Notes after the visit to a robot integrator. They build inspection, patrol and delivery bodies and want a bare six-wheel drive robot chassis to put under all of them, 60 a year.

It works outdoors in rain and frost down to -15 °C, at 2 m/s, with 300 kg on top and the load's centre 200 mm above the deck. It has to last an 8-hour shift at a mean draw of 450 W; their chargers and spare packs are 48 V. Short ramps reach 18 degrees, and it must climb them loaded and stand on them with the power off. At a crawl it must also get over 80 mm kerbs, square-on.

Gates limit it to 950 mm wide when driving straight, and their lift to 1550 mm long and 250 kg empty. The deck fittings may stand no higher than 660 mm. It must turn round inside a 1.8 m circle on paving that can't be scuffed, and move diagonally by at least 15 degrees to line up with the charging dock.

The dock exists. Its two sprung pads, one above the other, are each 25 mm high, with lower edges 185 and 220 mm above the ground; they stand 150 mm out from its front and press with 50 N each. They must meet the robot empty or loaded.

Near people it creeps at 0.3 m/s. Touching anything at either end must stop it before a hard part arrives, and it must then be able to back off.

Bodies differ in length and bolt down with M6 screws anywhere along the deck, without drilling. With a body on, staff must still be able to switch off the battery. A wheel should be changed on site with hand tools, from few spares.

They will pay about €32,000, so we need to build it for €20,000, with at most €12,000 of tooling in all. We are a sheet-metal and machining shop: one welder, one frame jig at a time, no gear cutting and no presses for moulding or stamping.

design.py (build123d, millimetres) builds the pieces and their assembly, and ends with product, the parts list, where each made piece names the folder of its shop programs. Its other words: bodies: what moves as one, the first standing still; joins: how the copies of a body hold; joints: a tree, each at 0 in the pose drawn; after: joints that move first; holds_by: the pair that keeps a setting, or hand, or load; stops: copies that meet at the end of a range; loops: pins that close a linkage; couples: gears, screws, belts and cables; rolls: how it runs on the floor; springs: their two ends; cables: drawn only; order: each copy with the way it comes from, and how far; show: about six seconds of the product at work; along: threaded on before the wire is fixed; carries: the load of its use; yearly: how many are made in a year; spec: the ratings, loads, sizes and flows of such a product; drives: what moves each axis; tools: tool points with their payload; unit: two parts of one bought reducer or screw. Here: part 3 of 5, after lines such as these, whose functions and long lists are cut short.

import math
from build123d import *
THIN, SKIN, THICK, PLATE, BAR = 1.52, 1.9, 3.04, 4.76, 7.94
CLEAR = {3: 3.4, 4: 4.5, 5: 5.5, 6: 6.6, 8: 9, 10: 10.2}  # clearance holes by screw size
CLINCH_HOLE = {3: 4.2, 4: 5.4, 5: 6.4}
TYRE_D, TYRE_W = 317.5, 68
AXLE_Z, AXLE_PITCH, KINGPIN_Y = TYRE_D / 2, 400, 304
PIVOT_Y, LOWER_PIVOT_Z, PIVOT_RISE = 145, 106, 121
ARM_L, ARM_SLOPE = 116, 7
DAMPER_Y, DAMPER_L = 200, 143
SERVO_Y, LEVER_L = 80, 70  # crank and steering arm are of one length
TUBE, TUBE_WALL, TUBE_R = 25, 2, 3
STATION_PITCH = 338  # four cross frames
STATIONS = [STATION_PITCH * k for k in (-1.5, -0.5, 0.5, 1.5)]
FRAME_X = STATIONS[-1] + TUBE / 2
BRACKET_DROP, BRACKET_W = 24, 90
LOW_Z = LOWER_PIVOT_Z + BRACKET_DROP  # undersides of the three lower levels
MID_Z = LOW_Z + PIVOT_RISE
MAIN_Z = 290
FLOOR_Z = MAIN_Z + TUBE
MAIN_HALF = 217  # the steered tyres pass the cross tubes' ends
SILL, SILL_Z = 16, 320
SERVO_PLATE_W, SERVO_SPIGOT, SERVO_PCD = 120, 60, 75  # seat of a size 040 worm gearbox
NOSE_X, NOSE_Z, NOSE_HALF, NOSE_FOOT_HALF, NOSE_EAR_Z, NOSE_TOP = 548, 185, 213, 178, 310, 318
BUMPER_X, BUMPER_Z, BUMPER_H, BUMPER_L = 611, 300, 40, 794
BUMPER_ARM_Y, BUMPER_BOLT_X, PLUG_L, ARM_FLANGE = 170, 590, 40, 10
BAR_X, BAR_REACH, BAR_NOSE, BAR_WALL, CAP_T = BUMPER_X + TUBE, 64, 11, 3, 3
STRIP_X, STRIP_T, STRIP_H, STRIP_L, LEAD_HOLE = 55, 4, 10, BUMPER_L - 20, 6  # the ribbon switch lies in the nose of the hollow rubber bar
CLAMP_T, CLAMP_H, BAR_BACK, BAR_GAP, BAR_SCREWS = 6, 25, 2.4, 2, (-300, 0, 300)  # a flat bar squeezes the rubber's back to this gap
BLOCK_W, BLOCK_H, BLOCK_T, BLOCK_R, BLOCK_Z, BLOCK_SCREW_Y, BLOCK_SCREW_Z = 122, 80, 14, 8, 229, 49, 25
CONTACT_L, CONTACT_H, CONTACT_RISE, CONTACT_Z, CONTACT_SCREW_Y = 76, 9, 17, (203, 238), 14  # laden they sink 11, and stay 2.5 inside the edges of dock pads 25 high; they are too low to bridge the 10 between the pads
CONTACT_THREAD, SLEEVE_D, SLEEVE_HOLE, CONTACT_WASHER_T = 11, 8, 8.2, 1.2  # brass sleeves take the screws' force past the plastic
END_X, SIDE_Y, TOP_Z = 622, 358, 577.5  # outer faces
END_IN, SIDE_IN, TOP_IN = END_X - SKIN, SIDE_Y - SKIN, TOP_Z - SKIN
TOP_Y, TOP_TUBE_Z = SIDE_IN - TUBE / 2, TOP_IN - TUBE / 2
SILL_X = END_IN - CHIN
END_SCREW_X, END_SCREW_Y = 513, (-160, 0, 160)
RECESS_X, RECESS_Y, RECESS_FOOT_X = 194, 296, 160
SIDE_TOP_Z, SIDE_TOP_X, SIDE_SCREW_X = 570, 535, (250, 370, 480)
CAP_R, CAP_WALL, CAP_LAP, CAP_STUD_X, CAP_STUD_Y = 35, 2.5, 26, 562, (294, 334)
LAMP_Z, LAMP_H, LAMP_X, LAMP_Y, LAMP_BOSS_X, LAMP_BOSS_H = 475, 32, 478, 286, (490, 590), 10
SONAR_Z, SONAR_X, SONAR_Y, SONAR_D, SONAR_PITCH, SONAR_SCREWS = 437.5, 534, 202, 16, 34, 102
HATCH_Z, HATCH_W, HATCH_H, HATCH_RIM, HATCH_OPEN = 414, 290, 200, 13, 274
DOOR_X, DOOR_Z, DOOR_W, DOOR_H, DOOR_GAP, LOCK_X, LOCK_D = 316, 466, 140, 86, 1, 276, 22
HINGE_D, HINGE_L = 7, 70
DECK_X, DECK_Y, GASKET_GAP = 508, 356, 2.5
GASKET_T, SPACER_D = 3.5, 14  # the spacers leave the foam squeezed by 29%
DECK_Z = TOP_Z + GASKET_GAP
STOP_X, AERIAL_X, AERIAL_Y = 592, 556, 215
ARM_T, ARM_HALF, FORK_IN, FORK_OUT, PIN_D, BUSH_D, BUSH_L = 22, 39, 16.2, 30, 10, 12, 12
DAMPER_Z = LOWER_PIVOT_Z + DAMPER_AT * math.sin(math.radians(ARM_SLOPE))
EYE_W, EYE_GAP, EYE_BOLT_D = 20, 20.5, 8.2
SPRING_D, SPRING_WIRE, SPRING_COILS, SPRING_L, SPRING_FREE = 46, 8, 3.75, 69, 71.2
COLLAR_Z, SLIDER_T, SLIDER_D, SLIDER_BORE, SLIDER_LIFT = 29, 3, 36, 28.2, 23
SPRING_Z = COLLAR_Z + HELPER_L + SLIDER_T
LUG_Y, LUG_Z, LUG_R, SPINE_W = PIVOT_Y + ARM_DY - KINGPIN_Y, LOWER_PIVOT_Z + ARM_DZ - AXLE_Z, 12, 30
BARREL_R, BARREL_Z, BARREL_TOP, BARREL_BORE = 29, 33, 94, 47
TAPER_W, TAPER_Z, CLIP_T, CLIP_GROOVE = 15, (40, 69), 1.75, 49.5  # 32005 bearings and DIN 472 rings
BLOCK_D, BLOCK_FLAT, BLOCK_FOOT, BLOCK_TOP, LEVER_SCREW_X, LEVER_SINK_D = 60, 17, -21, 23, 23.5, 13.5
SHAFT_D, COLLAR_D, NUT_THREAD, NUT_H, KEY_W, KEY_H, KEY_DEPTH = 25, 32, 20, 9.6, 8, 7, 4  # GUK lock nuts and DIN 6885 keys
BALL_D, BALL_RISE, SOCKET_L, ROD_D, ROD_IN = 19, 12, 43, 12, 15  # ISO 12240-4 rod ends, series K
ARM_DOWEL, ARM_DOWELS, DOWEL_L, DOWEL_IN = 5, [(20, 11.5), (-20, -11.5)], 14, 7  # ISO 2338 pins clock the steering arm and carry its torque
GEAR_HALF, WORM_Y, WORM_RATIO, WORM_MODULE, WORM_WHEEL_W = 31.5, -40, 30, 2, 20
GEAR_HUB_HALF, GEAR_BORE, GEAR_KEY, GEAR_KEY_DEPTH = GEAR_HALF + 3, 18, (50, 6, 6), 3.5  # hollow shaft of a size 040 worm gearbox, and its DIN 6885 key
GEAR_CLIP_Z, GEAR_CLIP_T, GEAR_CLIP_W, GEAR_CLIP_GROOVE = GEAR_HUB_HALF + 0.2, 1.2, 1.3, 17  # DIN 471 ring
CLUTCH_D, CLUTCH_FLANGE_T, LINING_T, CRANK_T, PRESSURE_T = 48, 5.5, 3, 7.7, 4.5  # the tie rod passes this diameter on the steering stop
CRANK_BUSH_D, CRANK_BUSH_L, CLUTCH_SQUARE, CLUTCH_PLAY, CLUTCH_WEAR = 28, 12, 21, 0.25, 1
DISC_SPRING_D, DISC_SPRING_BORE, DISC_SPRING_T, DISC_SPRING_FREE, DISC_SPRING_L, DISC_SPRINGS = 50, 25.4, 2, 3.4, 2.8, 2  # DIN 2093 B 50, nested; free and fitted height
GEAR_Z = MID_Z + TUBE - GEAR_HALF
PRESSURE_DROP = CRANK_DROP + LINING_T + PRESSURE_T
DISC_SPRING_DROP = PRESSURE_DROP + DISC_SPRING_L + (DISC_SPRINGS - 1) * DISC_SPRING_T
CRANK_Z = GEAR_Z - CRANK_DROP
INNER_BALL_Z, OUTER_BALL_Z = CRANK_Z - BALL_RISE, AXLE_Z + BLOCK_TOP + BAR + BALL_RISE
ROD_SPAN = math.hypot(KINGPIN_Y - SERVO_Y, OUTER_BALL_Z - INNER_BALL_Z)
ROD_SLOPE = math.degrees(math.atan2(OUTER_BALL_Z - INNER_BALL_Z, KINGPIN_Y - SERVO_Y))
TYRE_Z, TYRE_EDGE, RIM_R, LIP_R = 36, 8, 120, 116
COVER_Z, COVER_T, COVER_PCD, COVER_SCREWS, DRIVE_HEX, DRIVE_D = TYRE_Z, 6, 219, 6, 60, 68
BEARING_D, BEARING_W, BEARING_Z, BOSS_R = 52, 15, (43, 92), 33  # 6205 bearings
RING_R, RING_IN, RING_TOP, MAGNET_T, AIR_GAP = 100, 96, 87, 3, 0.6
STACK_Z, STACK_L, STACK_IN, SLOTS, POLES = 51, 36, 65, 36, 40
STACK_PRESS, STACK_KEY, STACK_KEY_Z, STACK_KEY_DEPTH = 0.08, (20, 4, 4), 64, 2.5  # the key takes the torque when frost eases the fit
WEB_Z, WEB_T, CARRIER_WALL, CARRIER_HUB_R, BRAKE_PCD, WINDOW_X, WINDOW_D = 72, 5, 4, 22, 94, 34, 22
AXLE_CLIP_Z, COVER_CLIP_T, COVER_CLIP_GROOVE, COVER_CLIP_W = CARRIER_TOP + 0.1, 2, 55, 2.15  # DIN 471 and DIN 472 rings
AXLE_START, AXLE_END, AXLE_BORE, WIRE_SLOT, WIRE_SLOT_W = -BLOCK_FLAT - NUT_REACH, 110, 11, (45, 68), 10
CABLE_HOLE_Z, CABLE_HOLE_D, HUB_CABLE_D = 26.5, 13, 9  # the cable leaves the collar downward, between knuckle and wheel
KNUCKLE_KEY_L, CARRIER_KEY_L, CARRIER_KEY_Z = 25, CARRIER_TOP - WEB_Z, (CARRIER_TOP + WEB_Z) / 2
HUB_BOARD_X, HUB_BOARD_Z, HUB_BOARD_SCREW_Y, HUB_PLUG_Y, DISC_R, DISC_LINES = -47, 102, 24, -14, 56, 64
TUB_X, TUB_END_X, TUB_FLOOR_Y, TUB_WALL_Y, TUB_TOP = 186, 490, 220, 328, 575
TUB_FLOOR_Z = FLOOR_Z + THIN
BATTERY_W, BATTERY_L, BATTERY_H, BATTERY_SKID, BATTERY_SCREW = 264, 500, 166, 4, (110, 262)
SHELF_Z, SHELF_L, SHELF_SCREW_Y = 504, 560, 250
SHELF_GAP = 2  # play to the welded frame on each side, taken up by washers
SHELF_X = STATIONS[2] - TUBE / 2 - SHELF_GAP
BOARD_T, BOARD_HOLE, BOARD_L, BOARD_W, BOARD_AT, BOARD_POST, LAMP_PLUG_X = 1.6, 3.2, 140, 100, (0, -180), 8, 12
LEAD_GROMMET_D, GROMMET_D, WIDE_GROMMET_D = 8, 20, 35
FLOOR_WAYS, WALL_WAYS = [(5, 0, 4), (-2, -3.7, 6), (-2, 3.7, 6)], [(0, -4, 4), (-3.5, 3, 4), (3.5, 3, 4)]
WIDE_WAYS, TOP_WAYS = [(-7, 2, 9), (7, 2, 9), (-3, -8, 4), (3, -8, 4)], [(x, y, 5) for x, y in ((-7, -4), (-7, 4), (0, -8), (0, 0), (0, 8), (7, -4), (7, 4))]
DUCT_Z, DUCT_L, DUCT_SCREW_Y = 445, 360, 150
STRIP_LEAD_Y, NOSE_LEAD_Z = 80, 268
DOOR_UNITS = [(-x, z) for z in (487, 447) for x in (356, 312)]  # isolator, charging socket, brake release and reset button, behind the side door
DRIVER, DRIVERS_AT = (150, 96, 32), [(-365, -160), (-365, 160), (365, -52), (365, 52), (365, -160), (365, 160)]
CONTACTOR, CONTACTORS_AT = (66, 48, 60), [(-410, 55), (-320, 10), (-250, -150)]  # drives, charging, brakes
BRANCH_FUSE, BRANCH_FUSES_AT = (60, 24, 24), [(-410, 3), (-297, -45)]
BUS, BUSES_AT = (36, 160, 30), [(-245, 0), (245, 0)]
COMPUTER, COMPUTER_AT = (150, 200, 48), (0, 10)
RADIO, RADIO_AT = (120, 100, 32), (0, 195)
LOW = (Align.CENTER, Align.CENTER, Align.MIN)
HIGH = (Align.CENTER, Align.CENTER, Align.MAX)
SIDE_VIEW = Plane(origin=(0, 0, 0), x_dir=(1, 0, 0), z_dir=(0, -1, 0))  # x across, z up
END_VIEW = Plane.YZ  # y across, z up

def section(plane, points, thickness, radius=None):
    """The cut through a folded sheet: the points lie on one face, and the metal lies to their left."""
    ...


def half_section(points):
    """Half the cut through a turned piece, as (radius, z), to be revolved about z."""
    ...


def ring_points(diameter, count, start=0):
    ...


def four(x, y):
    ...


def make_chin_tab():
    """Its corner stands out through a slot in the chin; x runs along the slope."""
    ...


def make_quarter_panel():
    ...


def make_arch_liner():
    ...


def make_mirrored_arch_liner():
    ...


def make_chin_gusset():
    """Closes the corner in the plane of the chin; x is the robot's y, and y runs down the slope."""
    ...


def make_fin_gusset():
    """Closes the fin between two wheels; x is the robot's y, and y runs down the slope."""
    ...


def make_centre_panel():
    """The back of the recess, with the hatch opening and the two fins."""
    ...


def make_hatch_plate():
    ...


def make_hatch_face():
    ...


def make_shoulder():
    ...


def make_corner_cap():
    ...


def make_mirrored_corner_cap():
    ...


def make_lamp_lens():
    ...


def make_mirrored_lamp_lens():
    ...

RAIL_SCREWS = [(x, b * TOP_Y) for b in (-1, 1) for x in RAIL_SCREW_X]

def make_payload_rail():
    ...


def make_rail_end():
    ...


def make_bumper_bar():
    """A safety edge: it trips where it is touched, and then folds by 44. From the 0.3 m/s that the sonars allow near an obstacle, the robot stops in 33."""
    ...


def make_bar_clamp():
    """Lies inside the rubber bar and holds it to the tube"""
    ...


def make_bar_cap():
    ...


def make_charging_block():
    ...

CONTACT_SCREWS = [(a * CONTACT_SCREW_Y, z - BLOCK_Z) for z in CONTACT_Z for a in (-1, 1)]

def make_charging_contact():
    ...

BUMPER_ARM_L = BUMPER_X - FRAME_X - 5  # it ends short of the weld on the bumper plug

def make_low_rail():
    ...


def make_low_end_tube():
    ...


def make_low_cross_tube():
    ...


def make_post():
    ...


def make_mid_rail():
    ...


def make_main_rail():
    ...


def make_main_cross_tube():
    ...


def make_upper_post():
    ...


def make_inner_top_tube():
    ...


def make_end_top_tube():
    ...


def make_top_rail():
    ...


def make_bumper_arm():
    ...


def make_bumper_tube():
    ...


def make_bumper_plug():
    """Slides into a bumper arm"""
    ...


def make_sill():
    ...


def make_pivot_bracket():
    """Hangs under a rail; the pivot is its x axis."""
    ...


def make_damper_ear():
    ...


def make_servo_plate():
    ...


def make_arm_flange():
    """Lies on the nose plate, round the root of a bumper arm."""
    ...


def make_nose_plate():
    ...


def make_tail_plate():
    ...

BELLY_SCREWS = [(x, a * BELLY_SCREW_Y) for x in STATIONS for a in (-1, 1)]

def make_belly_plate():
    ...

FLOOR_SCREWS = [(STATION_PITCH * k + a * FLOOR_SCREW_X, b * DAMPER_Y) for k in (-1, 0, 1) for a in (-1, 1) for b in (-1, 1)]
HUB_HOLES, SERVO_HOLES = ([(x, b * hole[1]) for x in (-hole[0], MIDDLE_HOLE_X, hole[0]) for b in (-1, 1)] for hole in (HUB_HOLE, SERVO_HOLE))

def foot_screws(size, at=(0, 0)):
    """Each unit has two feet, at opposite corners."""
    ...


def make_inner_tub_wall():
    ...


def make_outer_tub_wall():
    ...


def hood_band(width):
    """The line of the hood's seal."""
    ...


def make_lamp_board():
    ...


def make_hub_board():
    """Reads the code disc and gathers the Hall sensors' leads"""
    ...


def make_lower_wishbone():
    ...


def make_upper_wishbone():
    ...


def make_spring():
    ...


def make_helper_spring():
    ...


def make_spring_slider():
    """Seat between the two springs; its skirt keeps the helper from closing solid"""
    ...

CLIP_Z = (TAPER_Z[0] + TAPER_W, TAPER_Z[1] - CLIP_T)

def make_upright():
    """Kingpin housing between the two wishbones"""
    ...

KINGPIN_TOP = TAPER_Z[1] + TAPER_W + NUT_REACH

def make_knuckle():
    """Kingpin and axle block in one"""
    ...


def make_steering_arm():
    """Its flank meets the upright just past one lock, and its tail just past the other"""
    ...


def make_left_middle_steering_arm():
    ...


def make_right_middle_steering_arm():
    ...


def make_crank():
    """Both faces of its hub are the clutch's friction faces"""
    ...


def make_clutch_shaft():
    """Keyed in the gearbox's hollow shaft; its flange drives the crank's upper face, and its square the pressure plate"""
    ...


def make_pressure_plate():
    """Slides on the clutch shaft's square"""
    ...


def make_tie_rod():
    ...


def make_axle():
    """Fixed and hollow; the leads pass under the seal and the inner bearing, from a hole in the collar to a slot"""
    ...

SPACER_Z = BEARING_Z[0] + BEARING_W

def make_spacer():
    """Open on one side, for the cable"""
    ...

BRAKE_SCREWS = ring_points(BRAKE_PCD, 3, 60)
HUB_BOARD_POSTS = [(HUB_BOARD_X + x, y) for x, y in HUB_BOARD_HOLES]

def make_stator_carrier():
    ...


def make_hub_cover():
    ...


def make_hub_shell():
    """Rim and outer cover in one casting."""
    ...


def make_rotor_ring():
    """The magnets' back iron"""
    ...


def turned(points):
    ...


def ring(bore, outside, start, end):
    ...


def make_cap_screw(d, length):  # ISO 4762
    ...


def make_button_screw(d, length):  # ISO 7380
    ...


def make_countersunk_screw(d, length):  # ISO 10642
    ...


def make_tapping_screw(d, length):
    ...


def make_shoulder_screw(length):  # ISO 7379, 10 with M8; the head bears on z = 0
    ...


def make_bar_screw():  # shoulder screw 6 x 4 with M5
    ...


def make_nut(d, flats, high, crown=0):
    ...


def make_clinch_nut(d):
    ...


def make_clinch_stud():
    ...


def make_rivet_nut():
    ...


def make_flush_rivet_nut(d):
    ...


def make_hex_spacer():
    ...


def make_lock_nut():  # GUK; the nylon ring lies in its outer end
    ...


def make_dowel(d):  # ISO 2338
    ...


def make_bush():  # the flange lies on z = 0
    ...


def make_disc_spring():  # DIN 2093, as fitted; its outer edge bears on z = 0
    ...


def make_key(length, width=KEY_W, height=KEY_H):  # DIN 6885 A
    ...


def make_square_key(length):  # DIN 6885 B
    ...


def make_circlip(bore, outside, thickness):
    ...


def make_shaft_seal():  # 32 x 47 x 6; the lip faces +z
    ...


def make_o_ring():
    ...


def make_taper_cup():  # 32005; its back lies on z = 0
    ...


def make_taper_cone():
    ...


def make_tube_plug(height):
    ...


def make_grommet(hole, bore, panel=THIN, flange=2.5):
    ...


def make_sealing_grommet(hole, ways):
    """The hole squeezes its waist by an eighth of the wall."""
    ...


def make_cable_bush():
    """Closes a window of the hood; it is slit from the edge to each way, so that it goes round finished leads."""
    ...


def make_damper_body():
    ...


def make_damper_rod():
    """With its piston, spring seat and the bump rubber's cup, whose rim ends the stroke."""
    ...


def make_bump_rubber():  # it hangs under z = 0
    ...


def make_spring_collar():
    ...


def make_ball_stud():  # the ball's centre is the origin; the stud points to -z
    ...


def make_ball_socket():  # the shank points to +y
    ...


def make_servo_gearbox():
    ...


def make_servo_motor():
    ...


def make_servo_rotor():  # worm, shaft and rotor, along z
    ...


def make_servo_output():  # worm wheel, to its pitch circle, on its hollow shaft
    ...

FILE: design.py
ENCODER_R, ENCODER_H, SENSOR_MAGNET = BARREL_BORE / 2 + 2, 14, (6, 3)


def make_servo_encoder():
    """Closes the upright's bore, and reads the magnet on the kingpin's end across a gap of 1."""
    r, roof = BARREL_BORE / 2 + 0.02, KINGPIN_TOP + SENSOR_MAGNET[1] + 1 - BARREL_TOP
    return turned([(0, roof), (r - 3, roof), (r - 3, -7), (r - 0.5, -7), (r, -6), (r, 0), (ENCODER_R, 0), (ENCODER_R, ENCODER_H - 2), (ENCODER_R - 2, ENCODER_H), (0, ENCODER_H)])


def make_tyre():
    with BuildPart() as tyre:
        with BuildSketch(SIDE_VIEW) as half:
            Polygon((RIM_R + 0.05, TYRE_Z), (TYRE_D / 2, TYRE_Z), (TYRE_D / 2, TYRE_Z + TYRE_W), (RIM_R + 0.05, TYRE_Z + TYRE_W), align=None)
            fillet(half.vertices().group_by(Axis.X)[-1], TYRE_EDGE)
        revolve(axis=Axis.Z)
    return tyre.part


STACK_R, YOKE_R, TOOTH_W, OVERHANG = RING_IN - MAGNET_T - AIR_GAP, STACK_IN + 6, 6.5, 7


def make_stator_stack():
    with BuildPart() as stack:
        with BuildSketch(Plane.XY.offset(STACK_Z)):
            Circle(STACK_R)
            Circle(STACK_R - 2.5, mode=Mode.SUBTRACT)
            with PolarLocations(STACK_R, SLOTS, start_angle=180 / SLOTS):
                Rectangle(8, 2.5, mode=Mode.SUBTRACT)
            with PolarLocations((YOKE_R + STACK_R) / 2 - 1, SLOTS):
                Rectangle(STACK_R - YOKE_R, TOOTH_W)
            Circle(YOKE_R)
            Circle(STACK_IN, mode=Mode.SUBTRACT)
            Rectangle(STACK_IN + STACK_KEY[2] - STACK_KEY_DEPTH + 0.3, STACK_KEY[1], align=(Align.MIN, Align.CENTER), mode=Mode.SUBTRACT)
        extrude(amount=STACK_L)
    return stack.part


def make_stator_windings():
    top = STACK_Z + STACK_L
    with BuildPart() as windings:
        with BuildSketch(END_VIEW.offset(YOKE_R + 1.5)):
            with Locations((0, STACK_Z + STACK_L / 2)):
                SlotOverall(STACK_L + 2 * OVERHANG, 12, rotation=90)
                Rectangle(TOOTH_W, STACK_L, mode=Mode.SUBTRACT)
        coil = extrude(amount=STACK_R - YOKE_R - 5.5, mode=Mode.PRIVATE)
        with PolarLocations(0, SLOTS):
            add(coil)
        add(ring(2 * STACK_IN + 4, 2 * YOKE_R + 6, top, top + 4))  # the phases' ring of links
        with Locations((STACK_IN + 1, 0, top)):  # and the potted splice to the cable
            Box(8, 12, 8.5, align=LOW)
    return windings.part


def make_magnet_ring():
    with BuildPart() as magnets:
        with BuildSketch(Plane.XY.offset(STACK_Z)):
            Circle(RING_IN - 0.05)
            Circle(RING_IN - MAGNET_T, mode=Mode.SUBTRACT)
            with PolarLocations(RING_IN - MAGNET_T, POLES):
                Rectangle(2 * MAGNET_T - 1.5, 1, mode=Mode.SUBTRACT)
        extrude(amount=STACK_L)
    return magnets.part


# Eight sintered faces at radius 47 and friction 0.3 hold 80 N m on 710 N of springs; the magnet's 1800 mm2 of poles lift 1000 N.
BRAKE_Z, BRAKE_BORE, BRAKE_D, BRAKE_DISC_Z, BRAKE_DISC_T = 45, 77, 120, (47.2, 49.4, 51.6, 53.8), 1


def make_brake_body():
    with BuildPart() as brake:
        add(ring(BRAKE_BORE, BRAKE_D, BRAKE_Z, WEB_Z))
        for z in BRAKE_DISC_Z:
            add(ring(BRAKE_BORE - 1, BRAKE_D - 6, z - 0.2, z + BRAKE_DISC_T + 0.2), mode=Mode.SUBTRACT)
        with Locations(*[(x, y, WEB_Z) for x, y in BRAKE_SCREWS]):
            Hole(3, 11)
    return brake.part


def make_brake_disc():
    with BuildPart() as discs:
        add(ring(DRIVE_HEX, BRAKE_BORE - 2, BRAKE_DISC_Z[0], BRAKE_DISC_Z[-1] + BRAKE_DISC_T))
        for z in BRAKE_DISC_Z:
            add(ring(DRIVE_HEX, BRAKE_D - 8, z, z + BRAKE_DISC_T))
        with BuildSketch():
            RegularPolygon(DRIVE_HEX / 2 + 0.1, 6, major_radius=False)
        extrude(amount=WEB_Z, mode=Mode.SUBTRACT)
    return discs.part


def make_axle_bush():
    """Seals and grips the cable in the collar, squeezed by a sixth of its wall; z counts from the axle's axis."""
    r, bore = CABLE_HOLE_D / 2, HUB_CABLE_D / 2
    return turned([(bore, 6), (r - 0.3, 6), (r + 0.4, 8), (r + 0.4, COLLAR_D / 2), (bore + 1, COLLAR_D / 2 + 3), (bore, COLLAR_D / 2 + 3)])


def make_axle_plug():
    r = AXLE_BORE / 2
    return turned([(0, 1), (r + 0.4, 1), (r + 0.4, 10), (r - 0.3, 12), (r - 2, 12), (r - 2, 3), (0, 3)])


def make_tub_seal():
    """Grips the rim of the rear bay; the deck squeezes its sponge lip by a quarter."""
    length, width = TUB_END_X - TUB_X, 2 * TUB_WALL_Y
    with BuildPart() as seal:
        for outer, inner, top, mode in ((2, 8, DECK_Z + (DECK_Z - TUB_TOP) / 3, Mode.ADD), (0, THIN, TUB_TOP, Mode.SUBTRACT)):
            with BuildSketch(Plane.XY.offset(TUB_TOP - 6)):
                with Locations((TUB_X + length / 2, 0)):
                    Rectangle(length + 2 * outer, width + 2 * outer)
                    Rectangle(length - 2 * inner, width - 2 * inner, mode=Mode.SUBTRACT)
            extrude(amount=top - TUB_TOP + 6, mode=mode)
    return seal.part


HUB_PLUG_L = 48


def make_hub_socket():  # the floor's underside lies on z = 0, and z points down
    return turned([(0, -12), (GROMMET_D / 2, -12), (GROMMET_D / 2, 0), (12.5, 0), (12.5, 3), (9, 3), (9, 14), (0, 14)])


def make_hub_plug():
    return turned([(0, 14), (9, 14), (9, 5), (11.5, 5), (11.5, 20), (9.5, 22), (9.5, 38), (6.5, HUB_PLUG_L), (0, HUB_PLUG_L)])


def make_deck_pad():
    with BuildPart() as pad:
        Box(20, 540, 5, align=LOW)
    return pad.part


def make_hood_seal():
    with BuildPart() as seal:
        extrude(hood_band(4), 1.5, both=True)
    return seal.part


def make_sonar():  # the panel's inside lies on z = 0
    with BuildPart() as sonar:
        Box(80, 22, 16, align=HIGH)
        with BuildSketch():
            SlotOverall(SONAR_SCREWS + 10, 10)
        extrude(amount=-6)
        with GridLocations(SONAR_PITCH, 0, 2, 1):
            Cylinder(SONAR_D / 2, SKIN, align=LOW)
            with Locations((0, 0, SKIN)):
                Hole(SONAR_D / 2 - 2, 0.6)
        with GridLocations(SONAR_SCREWS, 0, 2, 1):
            Hole(1.5, 6)
    return sonar.part


def make_switch_strip():
    with BuildPart() as strip:
        Box(STRIP_T, STRIP_L, STRIP_H, align=(Align.MIN, Align.CENTER, Align.CENTER))
    return strip.part


def make_hinge_half(moving):  # about z; the panel's face lies at y = -HINGE_D / 2
    way = 1 if moving else -1
    with BuildPart() as half:
        with BuildSketch(Plane.XY.offset(way * 0.05)):
            Circle(HINGE_D / 2)
            Polygon((0, -HINGE_D / 2), (way * HINGE_D, -HINGE_D / 2), (way * 2, 2), (0, 0), align=None)
        extrude(amount=HINGE_L / 2, dir=(0, 0, way))
        Cylinder(2.05 if moving else 2, 40, mode=Mode.SUBTRACT if moving else Mode.ADD)
    return half.part


def make_lock_barrel():  # the door's face lies on z = 0
    return turned([(7, 4), (17, 4), (19, 0), (LOCK_D / 2, 0), (LOCK_D / 2, -14), (7, -14)])


def make_lock_plug():
    with BuildPart() as plug:
        revolve(half_section([(0, 4), (6.95, 4), (6.95, -14.1), (0, -14.1)]), Axis.Z)
        with Locations((0, 0, -14.1)):
            Box(5.5, 5.5, 2, align=HIGH)
        with Locations((0, 0, 4)):
            Box(2, 9, 6, mode=Mode.SUBTRACT)
        with Locations(Plane(origin=(0, 0, -16.1), z_dir=(0, 0, -1))):
            Hole(2, 9)
    return plug.part


def make_lock_cam():
    tongue = -SKIN - THICK - 0.1
    with BuildPart() as cam:
        extrude(section(SIDE_VIEW, [(-8, -16.1), (19, -16.1), (19, tongue - 2), (38, tongue - 2)], 2, 1), 8, both=True)
        Box(5.6, 5.6, 40, mode=Mode.SUBTRACT)
    return cam.part


def panel_unit(front, depth, neck=22):
    """A unit for a round panel hole, from its outline in front of the panel."""
    return turned([*front, (neck / 2, 0), (neck / 2, -12), (neck / 2 - 1, -12), (neck / 2 - 1, -depth), (0, -depth)])


def make_stop_button():
    return panel_unit([(0, 29), (9, 28.5), (14, 25), (15, 21), (15, 16), (9, 14), (9, 8), (14.5, 8), (14.5, 0)], 45)


def make_isolator():
    with BuildPart() as isolator:
        add(panel_unit([(0, 6), (16, 6), (17, 0)], 40))
        with Locations((0, 0, 6)):
            Box(9, 32, 14, align=LOW)
    return isolator.part


def make_charging_socket():
    return panel_unit([(0, 4), (9, 4), (9, 10), (11, 10), (11, 3), (14, 3), (14, 0)], 24)


def make_release_switch():
    with BuildPart() as switch:
        add(panel_unit([(0, 9), (10, 9), (10, 5), (14.5, 4), (14.5, 0)], 40))
        with Locations((0, 0, 9)):
            Box(2, 9, 12, mode=Mode.SUBTRACT)
    return switch.part


def make_reset_button():
    return panel_unit([(0, 7), (10, 7), (10, 5), (14.5, 4), (14.5, 0)], 40)


def make_aerial():
    return panel_unit([(0, 7), (14, 6.5), (21, 4), (23, 0)], 16, neck=12)


PORT_H, FOOT_T = 8, 3
# Terminals on top of each unit, from its middle; x points to the robot's nearer end. Those of the shelf's units lie in the end faces, with 70 free for their plugs
DRIVER_PORTS = {"hub": (52, 0), "servo": (-55, 0), "encoder": (-35, 0), "supply": (0, 0), "bus in": (22, -30), "bus out": (22, 30)}
CONVERTER_PORTS = {"plus": (30, -18), "minus": (-30, -18), "out": (-30, 18)}
CONTACTOR_PORTS = {"in": (10, 8), "out": (-10, 8), "coil": (0, -15)}

FUSE_PORTS, BRANCH_FUSE_PORTS = ({"in": (-x, 0), "out": (x, 0)} for x in (16, 7.5))
BUS_PORTS = {name: (0, 14 * (k - 4)) for k, name in enumerate((0, 1, 2, 3, "brakes", 4, 5, 6, 7))}
SAFETY_PORTS = {"controller": (-8, 15), "stop": (-24, 15), "rear edge": (-24, 0), "front edge": (24, 0), "drives": (8, 15), "brakes": (8, 0), "reset": (-8, -15), "release": (24, -15)}
COMPUTER_PORTS = {"controller": (COMPUTER[0] / 2, -60), "radio": (-COMPUTER[0] / 2, 60)}
RADIO_PORTS = {"computer": (-RADIO[0] / 2, 10), "left": (RADIO[0] / 2, -20), "right": (RADIO[0] / 2, 10)}


def unit(size, ports, fins=0, sideways=False):
    with BuildPart() as box:
        Box(*size, align=LOW)
        fillet(box.edges().filter_by(Axis.Z), 3)
        if fins:
            with Locations((0, 0, size[2])):
                with GridLocations(0, size[1] / (fins + 1), 1, fins):
                    Box(size[0] - 16, 4, 8, mode=Mode.SUBTRACT)
        with Locations(*[Plane(origin=(x, y, size[2] / 2), z_dir=(x, 0, 0)).location if sideways else Pos(x, y, size[2]) for x, y in ports.values()]):
            with Locations((0, 0, -4)):
                Box(14, 13, PORT_H + 4, align=LOW)
        with Locations(*[(x + math.copysign(3, x), y, FOOT_T) for x, y in foot_screws(size)]):
            Box(20, 18, size[2], align=LOW, mode=Mode.SUBTRACT)
        with Locations(*[(x, y, FOOT_T) for x, y in foot_screws(size)]):
            Hole(CLEAR[4] / 2)
    return box.part


def make_duct():  # its back lies on z = 0
    with BuildPart() as duct:
        Box(DUCT_L, 40, 25, align=LOW)
        with Locations((0, 0, 2)):
            Box(DUCT_L, 36, 25, align=LOW, mode=Mode.SUBTRACT)
        with Locations((0, 0, 8)):
            with GridLocations(18, 0, 19, 1):
                Box(8, 40, 25, align=LOW, mode=Mode.SUBTRACT)
        with GridLocations(2 * DUCT_SCREW_Y, 0, 2, 1):
            Hole(CLEAR[4] / 2)
    return duct.part


# The pack's socket lies in its end, just behind the right hatch
BATTERY_SOCKET, BATTERY_PLUG_R, BATTERY_PLUG_L = Plane(origin=(-60, BATTERY_L / 2, 130), x_dir=(1, 0, 0), z_dir=(0, 1, 0)).location, 22, 34


def make_battery():
    with BuildPart() as battery:
        with Locations((0, 0, BATTERY_SKID)):
            Box(BATTERY_W, BATTERY_L, BATTERY_H, align=LOW)
        fillet(battery.edges().filter_by(Axis.Z), 6)
        with GridLocations(2 * BATTERY_SCREW[0], 0, 2, 1):
            Box(24, 2 * BATTERY_SCREW[1] + 18, BATTERY_SKID, align=LOW)
        with Locations(*[(x, y, BATTERY_SKID) for x, y in four(*BATTERY_SCREW)]):
            Hole(CLEAR[5] / 2, BATTERY_SKID)
        with Locations(BATTERY_SOCKET):
            Cylinder(18, 12, align=LOW)
    return battery.part


def make_battery_plug():
    """Its three leads leave sideways."""
    return turned([(0, 12), (18, 12), (18, 2), (BATTERY_PLUG_R, 2), (BATTERY_PLUG_R, BATTERY_PLUG_L - 3), (BATTERY_PLUG_R - 3, BATTERY_PLUG_L), (0, BATTERY_PLUG_L)])


# ---------------------------------------------------------------- places

def at(point, way, across=None):
    """A place whose z points that way."""
    return Plane(origin=point, z_dir=way, x_dir=across).location


class Corner:
    """One wheel module. In its own frame y points outward; rod and motor tell on which side of the axle the tie rod and the servo's motor lie."""

    def __init__(self, number, name, axle, side, rod, motor):
        self.number, self.name, self.axle, self.side, self.rod, self.motor = number, name, axle, side, rod * side, motor * side
        self.frame = Pos(axle * AXLE_PITCH, 0, 0) * Rot(0, 0, 0 if side > 0 else 180)
        self.pivots = [self.frame * Pos(0, PIVOT_Y, LOWER_PIVOT_Z + k * PIVOT_RISE) for k in (0, 1)]
        self.arms = [pivot * Rot(ARM_SLOPE, 0, 0) for pivot in self.pivots]
        self.kingpin = self.frame * Pos(0, KINGPIN_Y, AXLE_Z)
        self.lugs = [self.kingpin * Pos(0, LUG_Y, LUG_Z + k * PIVOT_RISE) for k in (0, 1)]
        self.hub = self.kingpin * Rot(-90, 0, 0)
        self.damper = self.frame * Pos(0, DAMPER_Y, DAMPER_Z)
        self.servo = self.frame * Pos(0, SERVO_Y, GEAR_Z)
        self.gearbox = self.servo * Rot(0, 0 if self.motor > 0 else 180, 0)
        self.lever = Rot(0, 0, 0 if self.rod > 0 else 180)
        self.crank = self.frame * Pos(0, SERVO_Y, CRANK_Z) * self.lever
        self.steering_arm = self.kingpin * Pos(0, 0, BLOCK_TOP) * self.lever
        self.balls = [self.frame * Pos(self.rod * LEVER_L, y, z) for y, z in ((SERVO_Y, INNER_BALL_Z), (KINGPIN_Y, OUTER_BALL_Z))]
        self.studs = [self.balls[0] * Rot(0, 180, 0), self.balls[1]]
        self.sockets = [self.balls[0] * Rot(ROD_SLOPE, 0, 0) * Rot(0, 180, 0), self.balls[1] * Rot(ROD_SLOPE, 0, 0) * Rot(0, 0, 180)]

    def way(self, x, y, z):
        return [self.side * x, self.side * y, z]

    def copies(self, name, count=1):
        return [f"{name}-{(self.number - 1) * count + k + 1}" for k in range(count)]

    def copy(self, name, k=0, count=1):
        return self.copies(name, count)[k]

    def bolt(self, place, half):
        """Head and nut of a bolt along the pivots."""
        return place * at((self.motor * half, 0, 0), (self.motor, 0, 0)), place * at((-self.motor * half, 0, 0), (-self.motor, 0, 0))


CORNERS = [Corner(2 * a + b + 1, f"{axle} {hand}", a - 1, 2 * b - 1, rod, motor) for a, (axle, rod, motor) in enumerate((("front", 1, 1), ("middle", -1, 1), ("rear", -1, -1))) for b, hand in enumerate(("left", "right"))]
BOTH = (-1, 1)
ENDS = [Rot(0, 0, 180), Rot(0, 0, 0)]  # front and rear pieces are drawn at +x
SIDES = ENDS  # left and right pieces are drawn at +y
ALONG_Y, UPRIGHT = Rot(0, 0, 90), Rot(0, 90, 0)
QUARTERS = [(side, way) for side in SIDES for way in BOTH]  # way -1: the mirrored pieces
UP, DOWN = (0, 0, 1), (0, 0, -1)
SONARS = [*[side * at((way * SONAR_X, SIDE_IN, SONAR_Z), (0, 1, 0), (1, 0, 0)) for side, way in QUARTERS], *[end * at((END_IN, a * SONAR_Y, SONAR_Z), (1, 0, 0), (0, 1, 0)) for end in ENDS for a in BOTH]]
LAMP_BOARDS = [side * at((way * sum(LAMP_BOSS_X) / 2, SIDE_IN - 1 - LAMP_BOSS_H - BOARD_T, LAMP_Z), (0, 1, 0), (1, 0, 0)) for side, way in QUARTERS]
HATCHES = [side * at((0, RECESS_Y, HATCH_Z), (0, 1, 0), (-1, 0, 0)) for side in SIDES]
DOOR_HINGE = (-DOOR_X - DOOR_W / 2 - DOOR_GAP / 2, SIDE_Y + HINGE_D / 2, DOOR_Z)
LOCK = at((-LOCK_X, SIDE_Y, DOOR_Z), (0, 1, 0), (1, 0, 0))
BLOCK = at((-NOSE_X, 0, BLOCK_Z), (-1, 0, 0), (0, -1, 0))
BUMPERS = [end * Pos(BUMPER_X, 0, BUMPER_Z) for end in ENDS]
BARS = [end * Pos(BAR_X, 0, BUMPER_Z) for end in ENDS]
INNER_WALLS = [end * at((TUB_X, 0, 0), (1, 0, 0), (0, 1, 0)) for end in ENDS]
OUTER_WALLS = [end * at((TUB_END_X - THIN, 0, 0), (1, 0, 0), (0, 1, 0)) for end in ENDS]
TUB_PANEL = [at((x, TUB_WALL_Y, z), (0, 1, 0), (1, 0, 0)) for x, z in DOOR_UNITS]
HUB_SOCKETS = [at((x, y, FLOOR_Z), DOWN) for x, y in HUB_HOLES]
AERIALS = [Pos(AERIAL_X, a * AERIAL_Y, TOP_Z) for a in BOTH]
CAP_STUDS = [side * at((way * CAP_STUD_X, y, TOP_Z), DOWN) for side, way in QUARTERS for y in CAP_STUD_Y]
TRAY_Z, BOARD_Z = FLOOR_Z + SKIN, SHELF_Z + BOARD_POST
HOOD = Pos(*BOARD_AT, SHELF_Z + SKIN)


def on_floor(place):
    return Pos(*place, TUB_FLOOR_Z) * ENDS[place[0] > 0]


def slope(x, z, way, rise):
    """The middle plane of a gusset: its x is the robot's y, and its y runs down toward the robot's middle."""
    down = Vector(-way, 0, -1).normalized()
    return Plane(origin=Vector(way * x, 0, z) + Vector(way, 0, -1).normalized() * rise, x_dir=(0, 1, 0), z_dir=Vector(0, 1, 0).cross(down)).location


if __name__ == "__main__":
    low_rail, low_cross, post, mid_rail, main_rail, main_cross = make_low_rail(), make_low_cross_tube(), make_post(), make_mid_rail(), make_main_rail(), make_main_cross_tube()
    upper_post, inner_top, end_top, top_rail, bumper_arm, bumper_tube = make_upper_post(), make_inner_top_tube(), make_end_top_tube(), make_top_rail(), make_bumper_arm(), make_bumper_tube()
    bracket, ear, servo_plate, sill, plug, bar, bar_cap = make_pivot_bracket(), make_damper_ear(), make_servo_plate(), make_sill(), make_bumper_plug(), make_bumper_bar(), make_bar_cap()
    tube_plug, strip, contact, rivet_nut, clinch_4, clinch_5 = make_tube_plug(BUMPER_H), make_switch_strip(), make_charging_contact(), make_rivet_nut(), make_clinch_nut(4), make_clinch_nut(5)
    lower_arm, upper_arm, bush, long_pin, short_pin, nyloc_8 = make_lower_wishbone(), make_upper_wishbone(), make_bush(), make_shoulder_screw(BRACKET_W), make_shoulder_screw(2 * FORK_OUT), make_nut(8, 13, 6.8, 2.4)
    damper_body, damper_rod, collar, spring, upright, knuckle = make_damper_body(), make_damper_rod(), make_spring_collar(), make_spring(), make_upright(), make_knuckle()
    cup, cone, bore_clip, seal, lock_nut = make_taper_cup(), make_taper_cone(), make_circlip(42, CLIP_GROOVE, CLIP_T), make_shaft_seal(), make_lock_nut()
    steering_arm, crank, tie_rod, stud, socket, thin_nut = make_steering_arm(), make_crank(), make_tie_rod(), make_ball_stud(), make_ball_socket(), make_nut(10, 16, 5)
    gearbox, servo_motor, servo_rotor, servo_output, encoder = make_servo_gearbox(), make_servo_motor(), make_servo_rotor(), make_servo_output(), make_servo_encoder()
    axle, spacer, carrier, cover, shell, rotor_ring, tyre = make_axle(), make_spacer(), make_stator_carrier(), make_hub_cover(), make_hub_shell(), make_rotor_ring(), make_tyre()
    stack, windings, magnets, brake_body, brake_disc, o_ring = make_stator_stack(), make_stator_windings(), make_magnet_ring(), make_brake_body(), make_brake_disc(), make_o_ring()
    inner_race, outer_race, axle_clip = ring(SHAFT_D, 33.6, 0, BEARING_W), ring(34, BEARING_D, 0, BEARING_W), make_circlip(23.9, 29.5, 1.2)
    long_key, short_key, hub_board, hex_spacer, code_disc = make_key(KNUCKLE_KEY_L), make_square_key(CARRIER_KEY_L), make_hub_board(), make_hex_spacer(), ring(2 * BOSS_R + 0.4, 2 * DISC_R, -1, 0)
    quarter, liner, mirrored_liner, chin_gusset, fin_gusset, centre = make_quarter_panel(), make_arch_liner(), make_mirrored_arch_liner(), make_chin_gusset(), make_fin_gusset(), make_centre_panel()
    hatch_plate, hatch_face, shoulder, cap, mirrored_cap, lens, mirrored_lens = make_hatch_plate(), make_hatch_face(), make_shoulder(), make_corner_cap(), make_mirrored_corner_cap(), make_lamp_lens(), make_mirrored_lamp_lens()
    lamp_board, sonar, rail, rail_end, cap_stud, nyloc_4, aerial = make_lamp_board(), make_sonar(), make_payload_rail(), make_rail_end(), make_clinch_stud(), make_nut(4, 7, 3.2, 1.8), make_aerial()
    inner_wall, outer_wall, duct, tub_seal, hub_socket, hub_plug, socket_nut = make_inner_tub_wall(), make_outer_tub_wall(), make_duct(), make_tub_seal(), make_hub_socket(), make_hub_plug(), make_nut(GROMMET_D, 24, 4)
    floor_grommet, wall_grommet = (make_sealing_grommet(GROMMET_D, ways) for ways in (FLOOR_WAYS, WALL_WAYS))
    wide_grommet, top_grommet = (make_sealing_grommet(WIDE_GROMMET_D, ways) for ways in (WIDE_WAYS, TOP_WAYS))
    clutch_shaft, pressure_plate, disc_spring, lining = make_clutch_shaft(), make_pressure_plate(), make_disc_spring(), ring(CRANK_BUSH_D + 0.3, CLUTCH_D, 0, LINING_T)
    crank_bush, clutch_key, clutch_clip = ring(SHAFT_D + 0.04, CRANK_BUSH_D + 0.04, -CRANK_BUSH_L / 2, CRANK_BUSH_L / 2), make_key(*GEAR_KEY), make_circlip(GEAR_CLIP_GROOVE, 22, GEAR_CLIP_T)
    helper, slider, arm_dowel, sensor_magnet = make_helper_spring(), make_spring_slider(), make_dowel(ARM_DOWEL), ring(0, SENSOR_MAGNET[0], 0, SENSOR_MAGNET[1])
    axle_plug, cover_clip, bar_clamp, shelf_washer = make_axle_plug(), make_circlip(46, COVER_CLIP_GROOVE, COVER_CLIP_T), make_bar_clamp(), ring(5.3, 15, 0, SHELF_GAP)
    sleeve, contact_washer = ring(5.3, SLEEVE_D, 0, BLOCK_T), ring(5.3, 11, 0, CONTACT_WASHER_T)
    driver, contactor, bus, standoff = unit(DRIVER, DRIVER_PORTS, 7), unit(CONTACTOR, CONTACTOR_PORTS), unit(BUS, BUS_PORTS), ring(3, CLINCH_HOLE[3], 0, BOARD_POST)
    flush_nut, small_flush_nut, m3x8, m4x12, nyloc_10 = make_flush_rivet_nut(5), make_flush_rivet_nut(4), make_button_screw(3, 8), make_button_screw(4, 12), make_nut(10, 16, 8.4, 3)
    stack_key, axle_bush, cable_bush, branch_fuse = make_key(*STACK_KEY), make_axle_bush(), make_cable_bush(), unit(BRANCH_FUSE, BRANCH_FUSE_PORTS)
    deck_spacer, deck_pad, bump_rubber = ring(CLEAR[6], SPACER_D, 0, GASKET_GAP), make_deck_pad(), make_bump_rubber()
    m3x6, m4x8, m4x10, m5x10, m5x12, m5x16, m6x30 = (make_button_screw(*size) for size in ((3, 6), (4, 8), (4, 10), (5, 10), (5, 12), (5, 16), (6, 30)))
    bar_screw, lead_grommet, duct_screw = make_bar_screw(), make_grommet(LEAD_GROMMET_D, 4.5, TUBE_WALL), make_button_screw(4, 6)
    cap_m6x12, cap_m6x16, cap_m8x40, cap_m8x90 = (make_cap_screw(*size) for size in ((6, 12), (6, 16), (8, 40), (8, 90)))
    contact_screw, sunk_m6x16, tapping, stop_nut, aerial_nut = make_cap_screw(5, 25), make_countersunk_screw(6, 16), make_tapping_screw(2.9, 9.5), ring(22, 29, 0, 6), make_nut(12, 16, 4)
    low_end, frame_plug, chin_tab, arm_flange = make_low_end_tube(), make_tube_plug(TUBE), make_chin_tab(), make_arm_flange()
    EAR_OUT = EYE_GAP / 2 + PLATE

    assembly = Compound(children=[
        *[side * Pos(0, PIVOT_Y, LOW_Z + TUBE / 2) * low_rail for side in SIDES],  # Low rail
        *[end * Pos(STATIONS[3], 0, LOW_Z + TUBE / 2) * Rot(0, 0, -90) * low_end for end in ENDS],  # Low end tube
        *[Pos(x, 0, LOW_Z + TUBE / 2) * ALONG_Y * low_cross for x in STATIONS[1:3]],  # Low cross tube
        *[Pos(x, b * PIVOT_Y, (LOW_Z + TUBE + MAIN_Z) / 2) * UPRIGHT * post for x in STATIONS for b in BOTH],  # Post
        *[Pos(k * STATION_PITCH, b * PIVOT_Y, MID_Z + TUBE / 2) * mid_rail for k in (-1, 0, 1) for b in BOTH],  # Mid rail
        *[Pos(x, 0, MAIN_Z + TUBE / 2) * ALONG_Y * main_cross for x in STATIONS],  # Main cross tube
        *[at((x, b * MAIN_HALF, MAIN_Z + TUBE / 2), (0, b, 0), (1, 0, 0)) * frame_plug for x in STATIONS for b in BOTH],  # Frame plug
        *[Pos(k * STATION_PITCH, b * DAMPER_Y, MAIN_Z + TUBE / 2) * main_rail for k in (-1, 0, 1) for b in BOTH],  # Main rail
        *[Pos(x, b * DAMPER_Y, (FLOOR_Z + TOP_IN - TUBE) / 2) * UPRIGHT * upper_post for x in STATIONS for b in BOTH],  # Upper post
        *[end * Pos(STATIONS[2], 0, TOP_TUBE_Z) * ALONG_Y * inner_top for end in ENDS],  # Inner top tube
        *[end * Pos(STATIONS[3], 0, TOP_TUBE_Z) * ALONG_Y * end_top for end in ENDS],  # End top tube
        *[side * Pos(0, TOP_Y, TOP_TUBE_Z) * top_rail for side in SIDES],  # Top rail
        *[pivot * bracket for c in CORNERS for pivot in c.pivots],  # Pivot bracket
        *[c.damper * at((a * (EYE_GAP + PLATE) / 2, 0, DAMPER_L), (1, 0, 0), (0, 1, 0)) * ear for c in CORNERS for a in BOTH],  # Damper ear
        *[Pos(k * AXLE_PITCH, 0, MID_Z + TUBE) * servo_plate for k in (-1, 0, 1)],  # Servo plate
        *[end * Pos(FRAME_X + BUMPER_ARM_L / 2, a * BUMPER_ARM_Y, BUMPER_Z) * bumper_arm for end in ENDS for a in BOTH],  # Bumper arm
        *[end * Pos(SILL_X - SILL / 2, 0, SILL_Z + SILL / 2) * sill for end in ENDS],  # Sill
        ENDS[0] * make_nose_plate(),  # Nose plate-1
        ENDS[1] * make_tail_plate(),  # Tail plate-1
        *[end * at((NOSE_X, a * BUMPER_ARM_Y, BUMPER_Z), (1, 0, 0), (0, 1, 0)) * arm_flange for end in ENDS for a in BOTH],  # Arm flange
        *[Pos(x, y, TOP_IN) * rivet_nut for x, y in RAIL_SCREWS],  # Rivet nut
        *[at((x, y, LOW_Z), DOWN) * flush_nut for x, y in BELLY_SCREWS],  # Belly nut
        *[Pos(x, y, FLOOR_Z) * flush_nut for x, y in FLOOR_SCREWS],  # Floor nut
        *[at((a * (SHELF_X + SHELF_GAP), y, TOP_TUBE_Z), (-a, 0, 0)) * flush_nut for a in BOTH for y in (-SHELF_SCREW_Y, SHELF_SCREW_Y)],  # Shelf nut
        *[side * at((a * x, SIDE_IN, TOP_TUBE_Z), (0, 1, 0)) * small_flush_nut for side in SIDES for a in BOTH for x in SIDE_SCREW_X],  # Side nut
        *[end * Pos(END_SCREW_X, y, TOP_IN) * small_flush_nut for end in ENDS for y in END_SCREW_Y],  # End panel nut
        Pos(0, 0, LOW_Z - SKIN) * make_belly_plate(),  # Belly plate-1
        *[at((x, y, LOW_Z - SKIN), DOWN) * m5x16 for x, y in BELLY_SCREWS],  # Belly screw

        *[place * Pos(TUBE / 2, 0, 0) * ALONG_Y * bumper_tube for place in BUMPERS],  # Bumper tube
        *[place * Pos(0, a * BUMPER_ARM_Y, 0) * plug for place in BUMPERS for a in BOTH],  # Bumper plug
        *[place * at((TUBE / 2, a * BUMPER_L / 2, 0), (0, a, 0), (1, 0, 0)) * tube_plug for place in BUMPERS for a in BOTH],  # Tube plug
        *[place * Pos(STRIP_X, 0, 0) * strip for place in BARS],  # Switch strip
        *[place * Pos(BAR_GAP + CLAMP_T / 2, 0, 0) * bar_clamp for place in BARS],  # Bar clamp
        *[place * at((x, STRIP_LEAD_Y, z), (-1, 0, 0)) * lead_grommet for place in ENDS for x, z in ((NOSE_X - SKIN, NOSE_LEAD_Z), (BUMPER_X, BUMPER_Z))],  # Lead grommet
        *[place * bar for place in BARS],  # Bumper bar
        *[place * Pos(0, a * BUMPER_L / 2, 0) * Rot(90 - 90 * a, 0, 0) * bar_cap for place in BARS for a in BOTH],  # Bar cap
        *[place * at((TUBE - TUBE_WALL, y, 0), (-1, 0, 0)) * bar_screw for place in BUMPERS for y in BAR_SCREWS],  # Bar screw
        *[end * at((BUMPER_BOLT_X, a * (BUMPER_ARM_Y + TUBE / 2), BUMPER_Z), (0, a, 0)) * cap_m8x40 for end in ENDS for a in BOTH],  # Bumper bolt
        *[end * at((BUMPER_BOLT_X, a * (BUMPER_ARM_Y - TUBE / 2), BUMPER_Z), (0, -a, 0)) * nyloc_8 for end in ENDS for a in BOTH],  # Bumper nut
        BLOCK * make_charging_block(),  # Charging block-1
        *[BLOCK * Pos(0, z - BLOCK_Z, BLOCK_T) * Rot(90, 0, 0) * contact for z in CONTACT_Z],  # Charging contact
        *[BLOCK * Pos(x, y, 0) * sleeve for x, y in CONTACT_SCREWS],  # Contact sleeve
        *[BLOCK * at((x, y, 0), DOWN) * contact_washer for x, y in CONTACT_SCREWS],  # Contact washer
        *[BLOCK * at((x, y, -CONTACT_WASHER_T), DOWN) * contact_screw for x, y in CONTACT_SCREWS],  # Contact screw
        *[BLOCK * Pos(x, y, BLOCK_T - 6) * m5x12 for x, y in four(BLOCK_SCREW_Y, BLOCK_SCREW_Z)],  # Block screw
        *[BLOCK * at((x, y, -SKIN), DOWN) * clinch_5 for x, y in four(BLOCK_SCREW_Y, BLOCK_SCREW_Z)],  # Block nut

        *[c.arms[0] * lower_arm for c in CORNERS],  # Lower wishbone
        *[c.arms[1] * upper_arm for c in CORNERS],  # Upper wishbone
        *[arm * at((a * ARM_HALF, 0, 0), (a, 0, 0)) * bush for c in CORNERS for arm in c.arms for a in BOTH],  # Wishbone bush
        *[c.bolt(pivot, BRACKET_W / 2)[0] * long_pin for c in CORNERS for pivot in c.pivots],  # Inner pivot
        *[c.bolt(pivot, BRACKET_W / 2)[1] * nyloc_8 for c in CORNERS for pivot in c.pivots],  # Inner pivot nut
        *[c.bolt(lug, FORK_OUT)[0] * short_pin for c in CORNERS for lug in c.lugs],  # Outer pivot
        *[c.bolt(lug, FORK_OUT)[1] * nyloc_8 for c in CORNERS for lug in c.lugs],  # Outer pivot nut
        *[c.damper * damper_body for c in CORNERS],  # Damper body
        *[c.damper * damper_rod for c in CORNERS],  # Damper rod
        *[c.damper * Pos(0, 0, SPRING_Z + SPRING_L) * bump_rubber for c in CORNERS],  # Bump rubber
        *[c.damper * Pos(0, 0, COLLAR_Z) * collar for c in CORNERS],  # Spring collar
        *[c.damper * Pos(0, 0, COLLAR_Z) * helper for c in CORNERS],  # Helper spring
        *[c.damper * Pos(0, 0, COLLAR_Z) * slider for c in CORNERS],  # Spring slider
        *[c.damper * Pos(0, 0, SPRING_Z) * spring for c in CORNERS],  # Spring
        *[c.bolt(c.damper, ARM_HALF)[0] * cap_m8x90 for c in CORNERS],  # Lower damper bolt
        *[c.bolt(c.damper, ARM_HALF)[1] * nyloc_8 for c in CORNERS],  # Lower damper nut
        *[c.bolt(c.damper * Pos(0, 0, DAMPER_L), EAR_OUT)[0] * cap_m8x40 for c in CORNERS],  # Upper damper bolt
        *[c.bolt(c.damper * Pos(0, 0, DAMPER_L), EAR_OUT)[1] * nyloc_8 for c in CORNERS],  # Upper damper nut

        *[c.kingpin * upright for c in CORNERS],  # Upright
        *[lug * at((a * SPINE_W / 2, 0, 0), (a, 0, 0)) * bush for c in CORNERS for lug in c.lugs for a in BOTH],  # Upright bush
        *[c.kingpin * Pos(0, 0, z) * bore_clip for c in CORNERS for z in CLIP_Z],  # Bore circlip
        *[c.kingpin * place * cup for c in CORNERS for place in (at((0, 0, CLIP_Z[0]), DOWN), Pos(0, 0, TAPER_Z[1]))],  # Kingpin bearing cup
        *[c.kingpin * place * cone for c in CORNERS for place in (at((0, 0, CLIP_Z[0]), DOWN), Pos(0, 0, TAPER_Z[1]))],  # Kingpin bearing cone
        *[c.kingpin * Pos(0, 0, BARREL_Z) * seal for c in CORNERS],  # Kingpin seal
        *[c.kingpin * Pos(0, 0, BARREL_TOP) * encoder for c in CORNERS],  # Servo encoder
        *[c.kingpin * knuckle for c in CORNERS],  # Knuckle
        *[c.kingpin * Pos(0, 0, TAPER_Z[1] + TAPER_W) * lock_nut for c in CORNERS],  # Kingpin nut
        *[c.kingpin * Pos(0, 0, KINGPIN_TOP) * sensor_magnet for c in CORNERS],  # Encoder magnet
        *[c.steering_arm * steering_arm for c in CORNERS if c.axle],  # Steering arm
        CORNERS[2].steering_arm * make_left_middle_steering_arm(),  # Left middle steering arm-1
        CORNERS[3].steering_arm * make_right_middle_steering_arm(),  # Right middle steering arm-1
        *[c.steering_arm * Pos(x, y, -DOWEL_IN) * arm_dowel for c in CORNERS for x, y in ARM_DOWELS],  # Steering arm dowel
        *[c.steering_arm * Pos(a * LEVER_SCREW_X, 0, BAR) * sunk_m6x16 for c in CORNERS for a in BOTH],  # Steering arm screw
        *[place * stud for c in CORNERS for place in c.studs],  # Ball stud
        *[place * at((0, 0, -BALL_RISE - lever), DOWN) * nyloc_10 for c in CORNERS for place, lever in zip(c.studs, (CRANK_T, BAR))],  # Stud nut
        *[place * socket for c in CORNERS for place in c.sockets],  # Ball socket
        *[place * at((0, SOCKET_L, 0), (0, 1, 0), (1, 0, 0)) * thin_nut for c in CORNERS for place in c.sockets],  # Jam nut

        *[c.sockets[0] * at((0, ROD_SPAN / 2, 0), (0, 1, 0)) * tie_rod for c in CORNERS],  # Tie rod
        *[c.crank * crank for c in CORNERS],  # Crank
        *[c.crank * Pos(0, 0, CRANK_T / 2) * crank_bush for c in CORNERS],  # Crank bush
        *[c.crank * Pos(0, 0, z) * lining for c in CORNERS for z in (CRANK_T, -LINING_T)],  # Clutch lining
        *[c.servo * clutch_shaft for c in CORNERS],  # Clutch shaft
        *[c.servo * Pos(0, 0, -PRESSURE_DROP) * pressure_plate for c in CORNERS],  # Pressure plate
        *[c.servo * at((0, 0, -PRESSURE_DROP - k * DISC_SPRING_T), DOWN) * disc_spring for c in CORNERS for k in range(DISC_SPRINGS)],  # Disc spring
        *[c.servo * at((0, 0, -DISC_SPRING_DROP), DOWN) * lock_nut for c in CORNERS],  # Clutch nut
        *[c.servo * Pos(GEAR_BORE / 2 - GEAR_KEY_DEPTH, 0, 0) * clutch_key for c in CORNERS],  # Clutch key
        *[c.servo * Pos(0, 0, GEAR_CLIP_Z) * clutch_clip for c in CORNERS],  # Clutch circlip
        *[c.gearbox * gearbox for c in CORNERS],  # Servo gearbox
        *[c.gearbox * servo_motor for c in CORNERS],  # Servo motor
        *[c.gearbox * at((0, WORM_Y, 0), (1, 0, 0)) * servo_rotor for c in CORNERS],  # Servo rotor
        *[c.servo * servo_output for c in CORNERS],  # Servo output
        *[c.servo * Pos(x, y, GEAR_HALF + PLATE) * cap_m6x16 for c in CORNERS for x, y in ring_points(SERVO_PCD, 4, 45)],  # Servo screw

        *[c.hub * axle for c in CORNERS],  # Axle
        *[c.hub * Pos(SHAFT_D / 2 - KEY_DEPTH, 0, 0) * long_key for c in CORNERS],  # Knuckle key
        *[c.hub * Rot(0, 0, 90 * a) * Pos(SHAFT_D / 2 - KEY_DEPTH, 0, CARRIER_KEY_Z) * short_key for c in CORNERS for a in BOTH],  # Carrier key
        *[c.hub * at((0, 0, -BLOCK_FLAT), DOWN) * lock_nut for c in CORNERS],  # Axle nut
        *[c.hub * Pos(0, 0, z) * inner_race for c in CORNERS for z in BEARING_Z],  # Wheel bearing inner ring
        *[c.hub * Pos(0, 0, z) * outer_race for c in CORNERS for z in BEARING_Z],  # Wheel bearing outer ring
        *[c.hub * Pos(0, 0, AXLE_CLIP_Z) * axle_clip for c in CORNERS],  # Axle circlip
        *[c.hub * Pos(0, 0, SPACER_Z) * cover_clip for c in CORNERS],  # Cover circlip
        *[c.hub * Pos(0, 0, SPACER_Z) * spacer for c in CORNERS],  # Spacer
        *[c.hub * carrier for c in CORNERS],  # Stator carrier
        *[c.hub * Pos(STACK_IN - STACK_KEY_DEPTH, 0, STACK_KEY_Z) * stack_key for c in CORNERS],  # Stack key
        *[c.hub * at((0, 0, CABLE_HOLE_Z), (0, 1, 0)) * axle_bush for c in CORNERS],  # Axle bush
        *[c.hub * Pos(0, 0, AXLE_START) * axle_plug for c in CORNERS],  # Axle plug
        *[c.hub * stack for c in CORNERS],  # Stator stack
        *[c.hub * windings for c in CORNERS],  # Stator windings
        *[c.hub * brake_body for c in CORNERS],  # Brake body
        *[c.hub * brake_disc for c in CORNERS],  # Brake disc
        *[c.hub * Pos(x, y, WEB_Z + WEB_T) * cap_m6x12 for c in CORNERS for x, y in BRAKE_SCREWS],  # Brake screw
        *[c.hub * Pos(x, y, WEB_Z + WEB_T) * hex_spacer for c in CORNERS for x, y in HUB_BOARD_POSTS],  # Hub board post
        *[c.hub * Pos(HUB_BOARD_X, 0, HUB_BOARD_Z) * hub_board for c in CORNERS],  # Hub board
        *[c.hub * Pos(x, y, HUB_BOARD_Z + BOARD_T) * m3x6 for c in CORNERS for x, y in HUB_BOARD_POSTS],  # Hub board screw
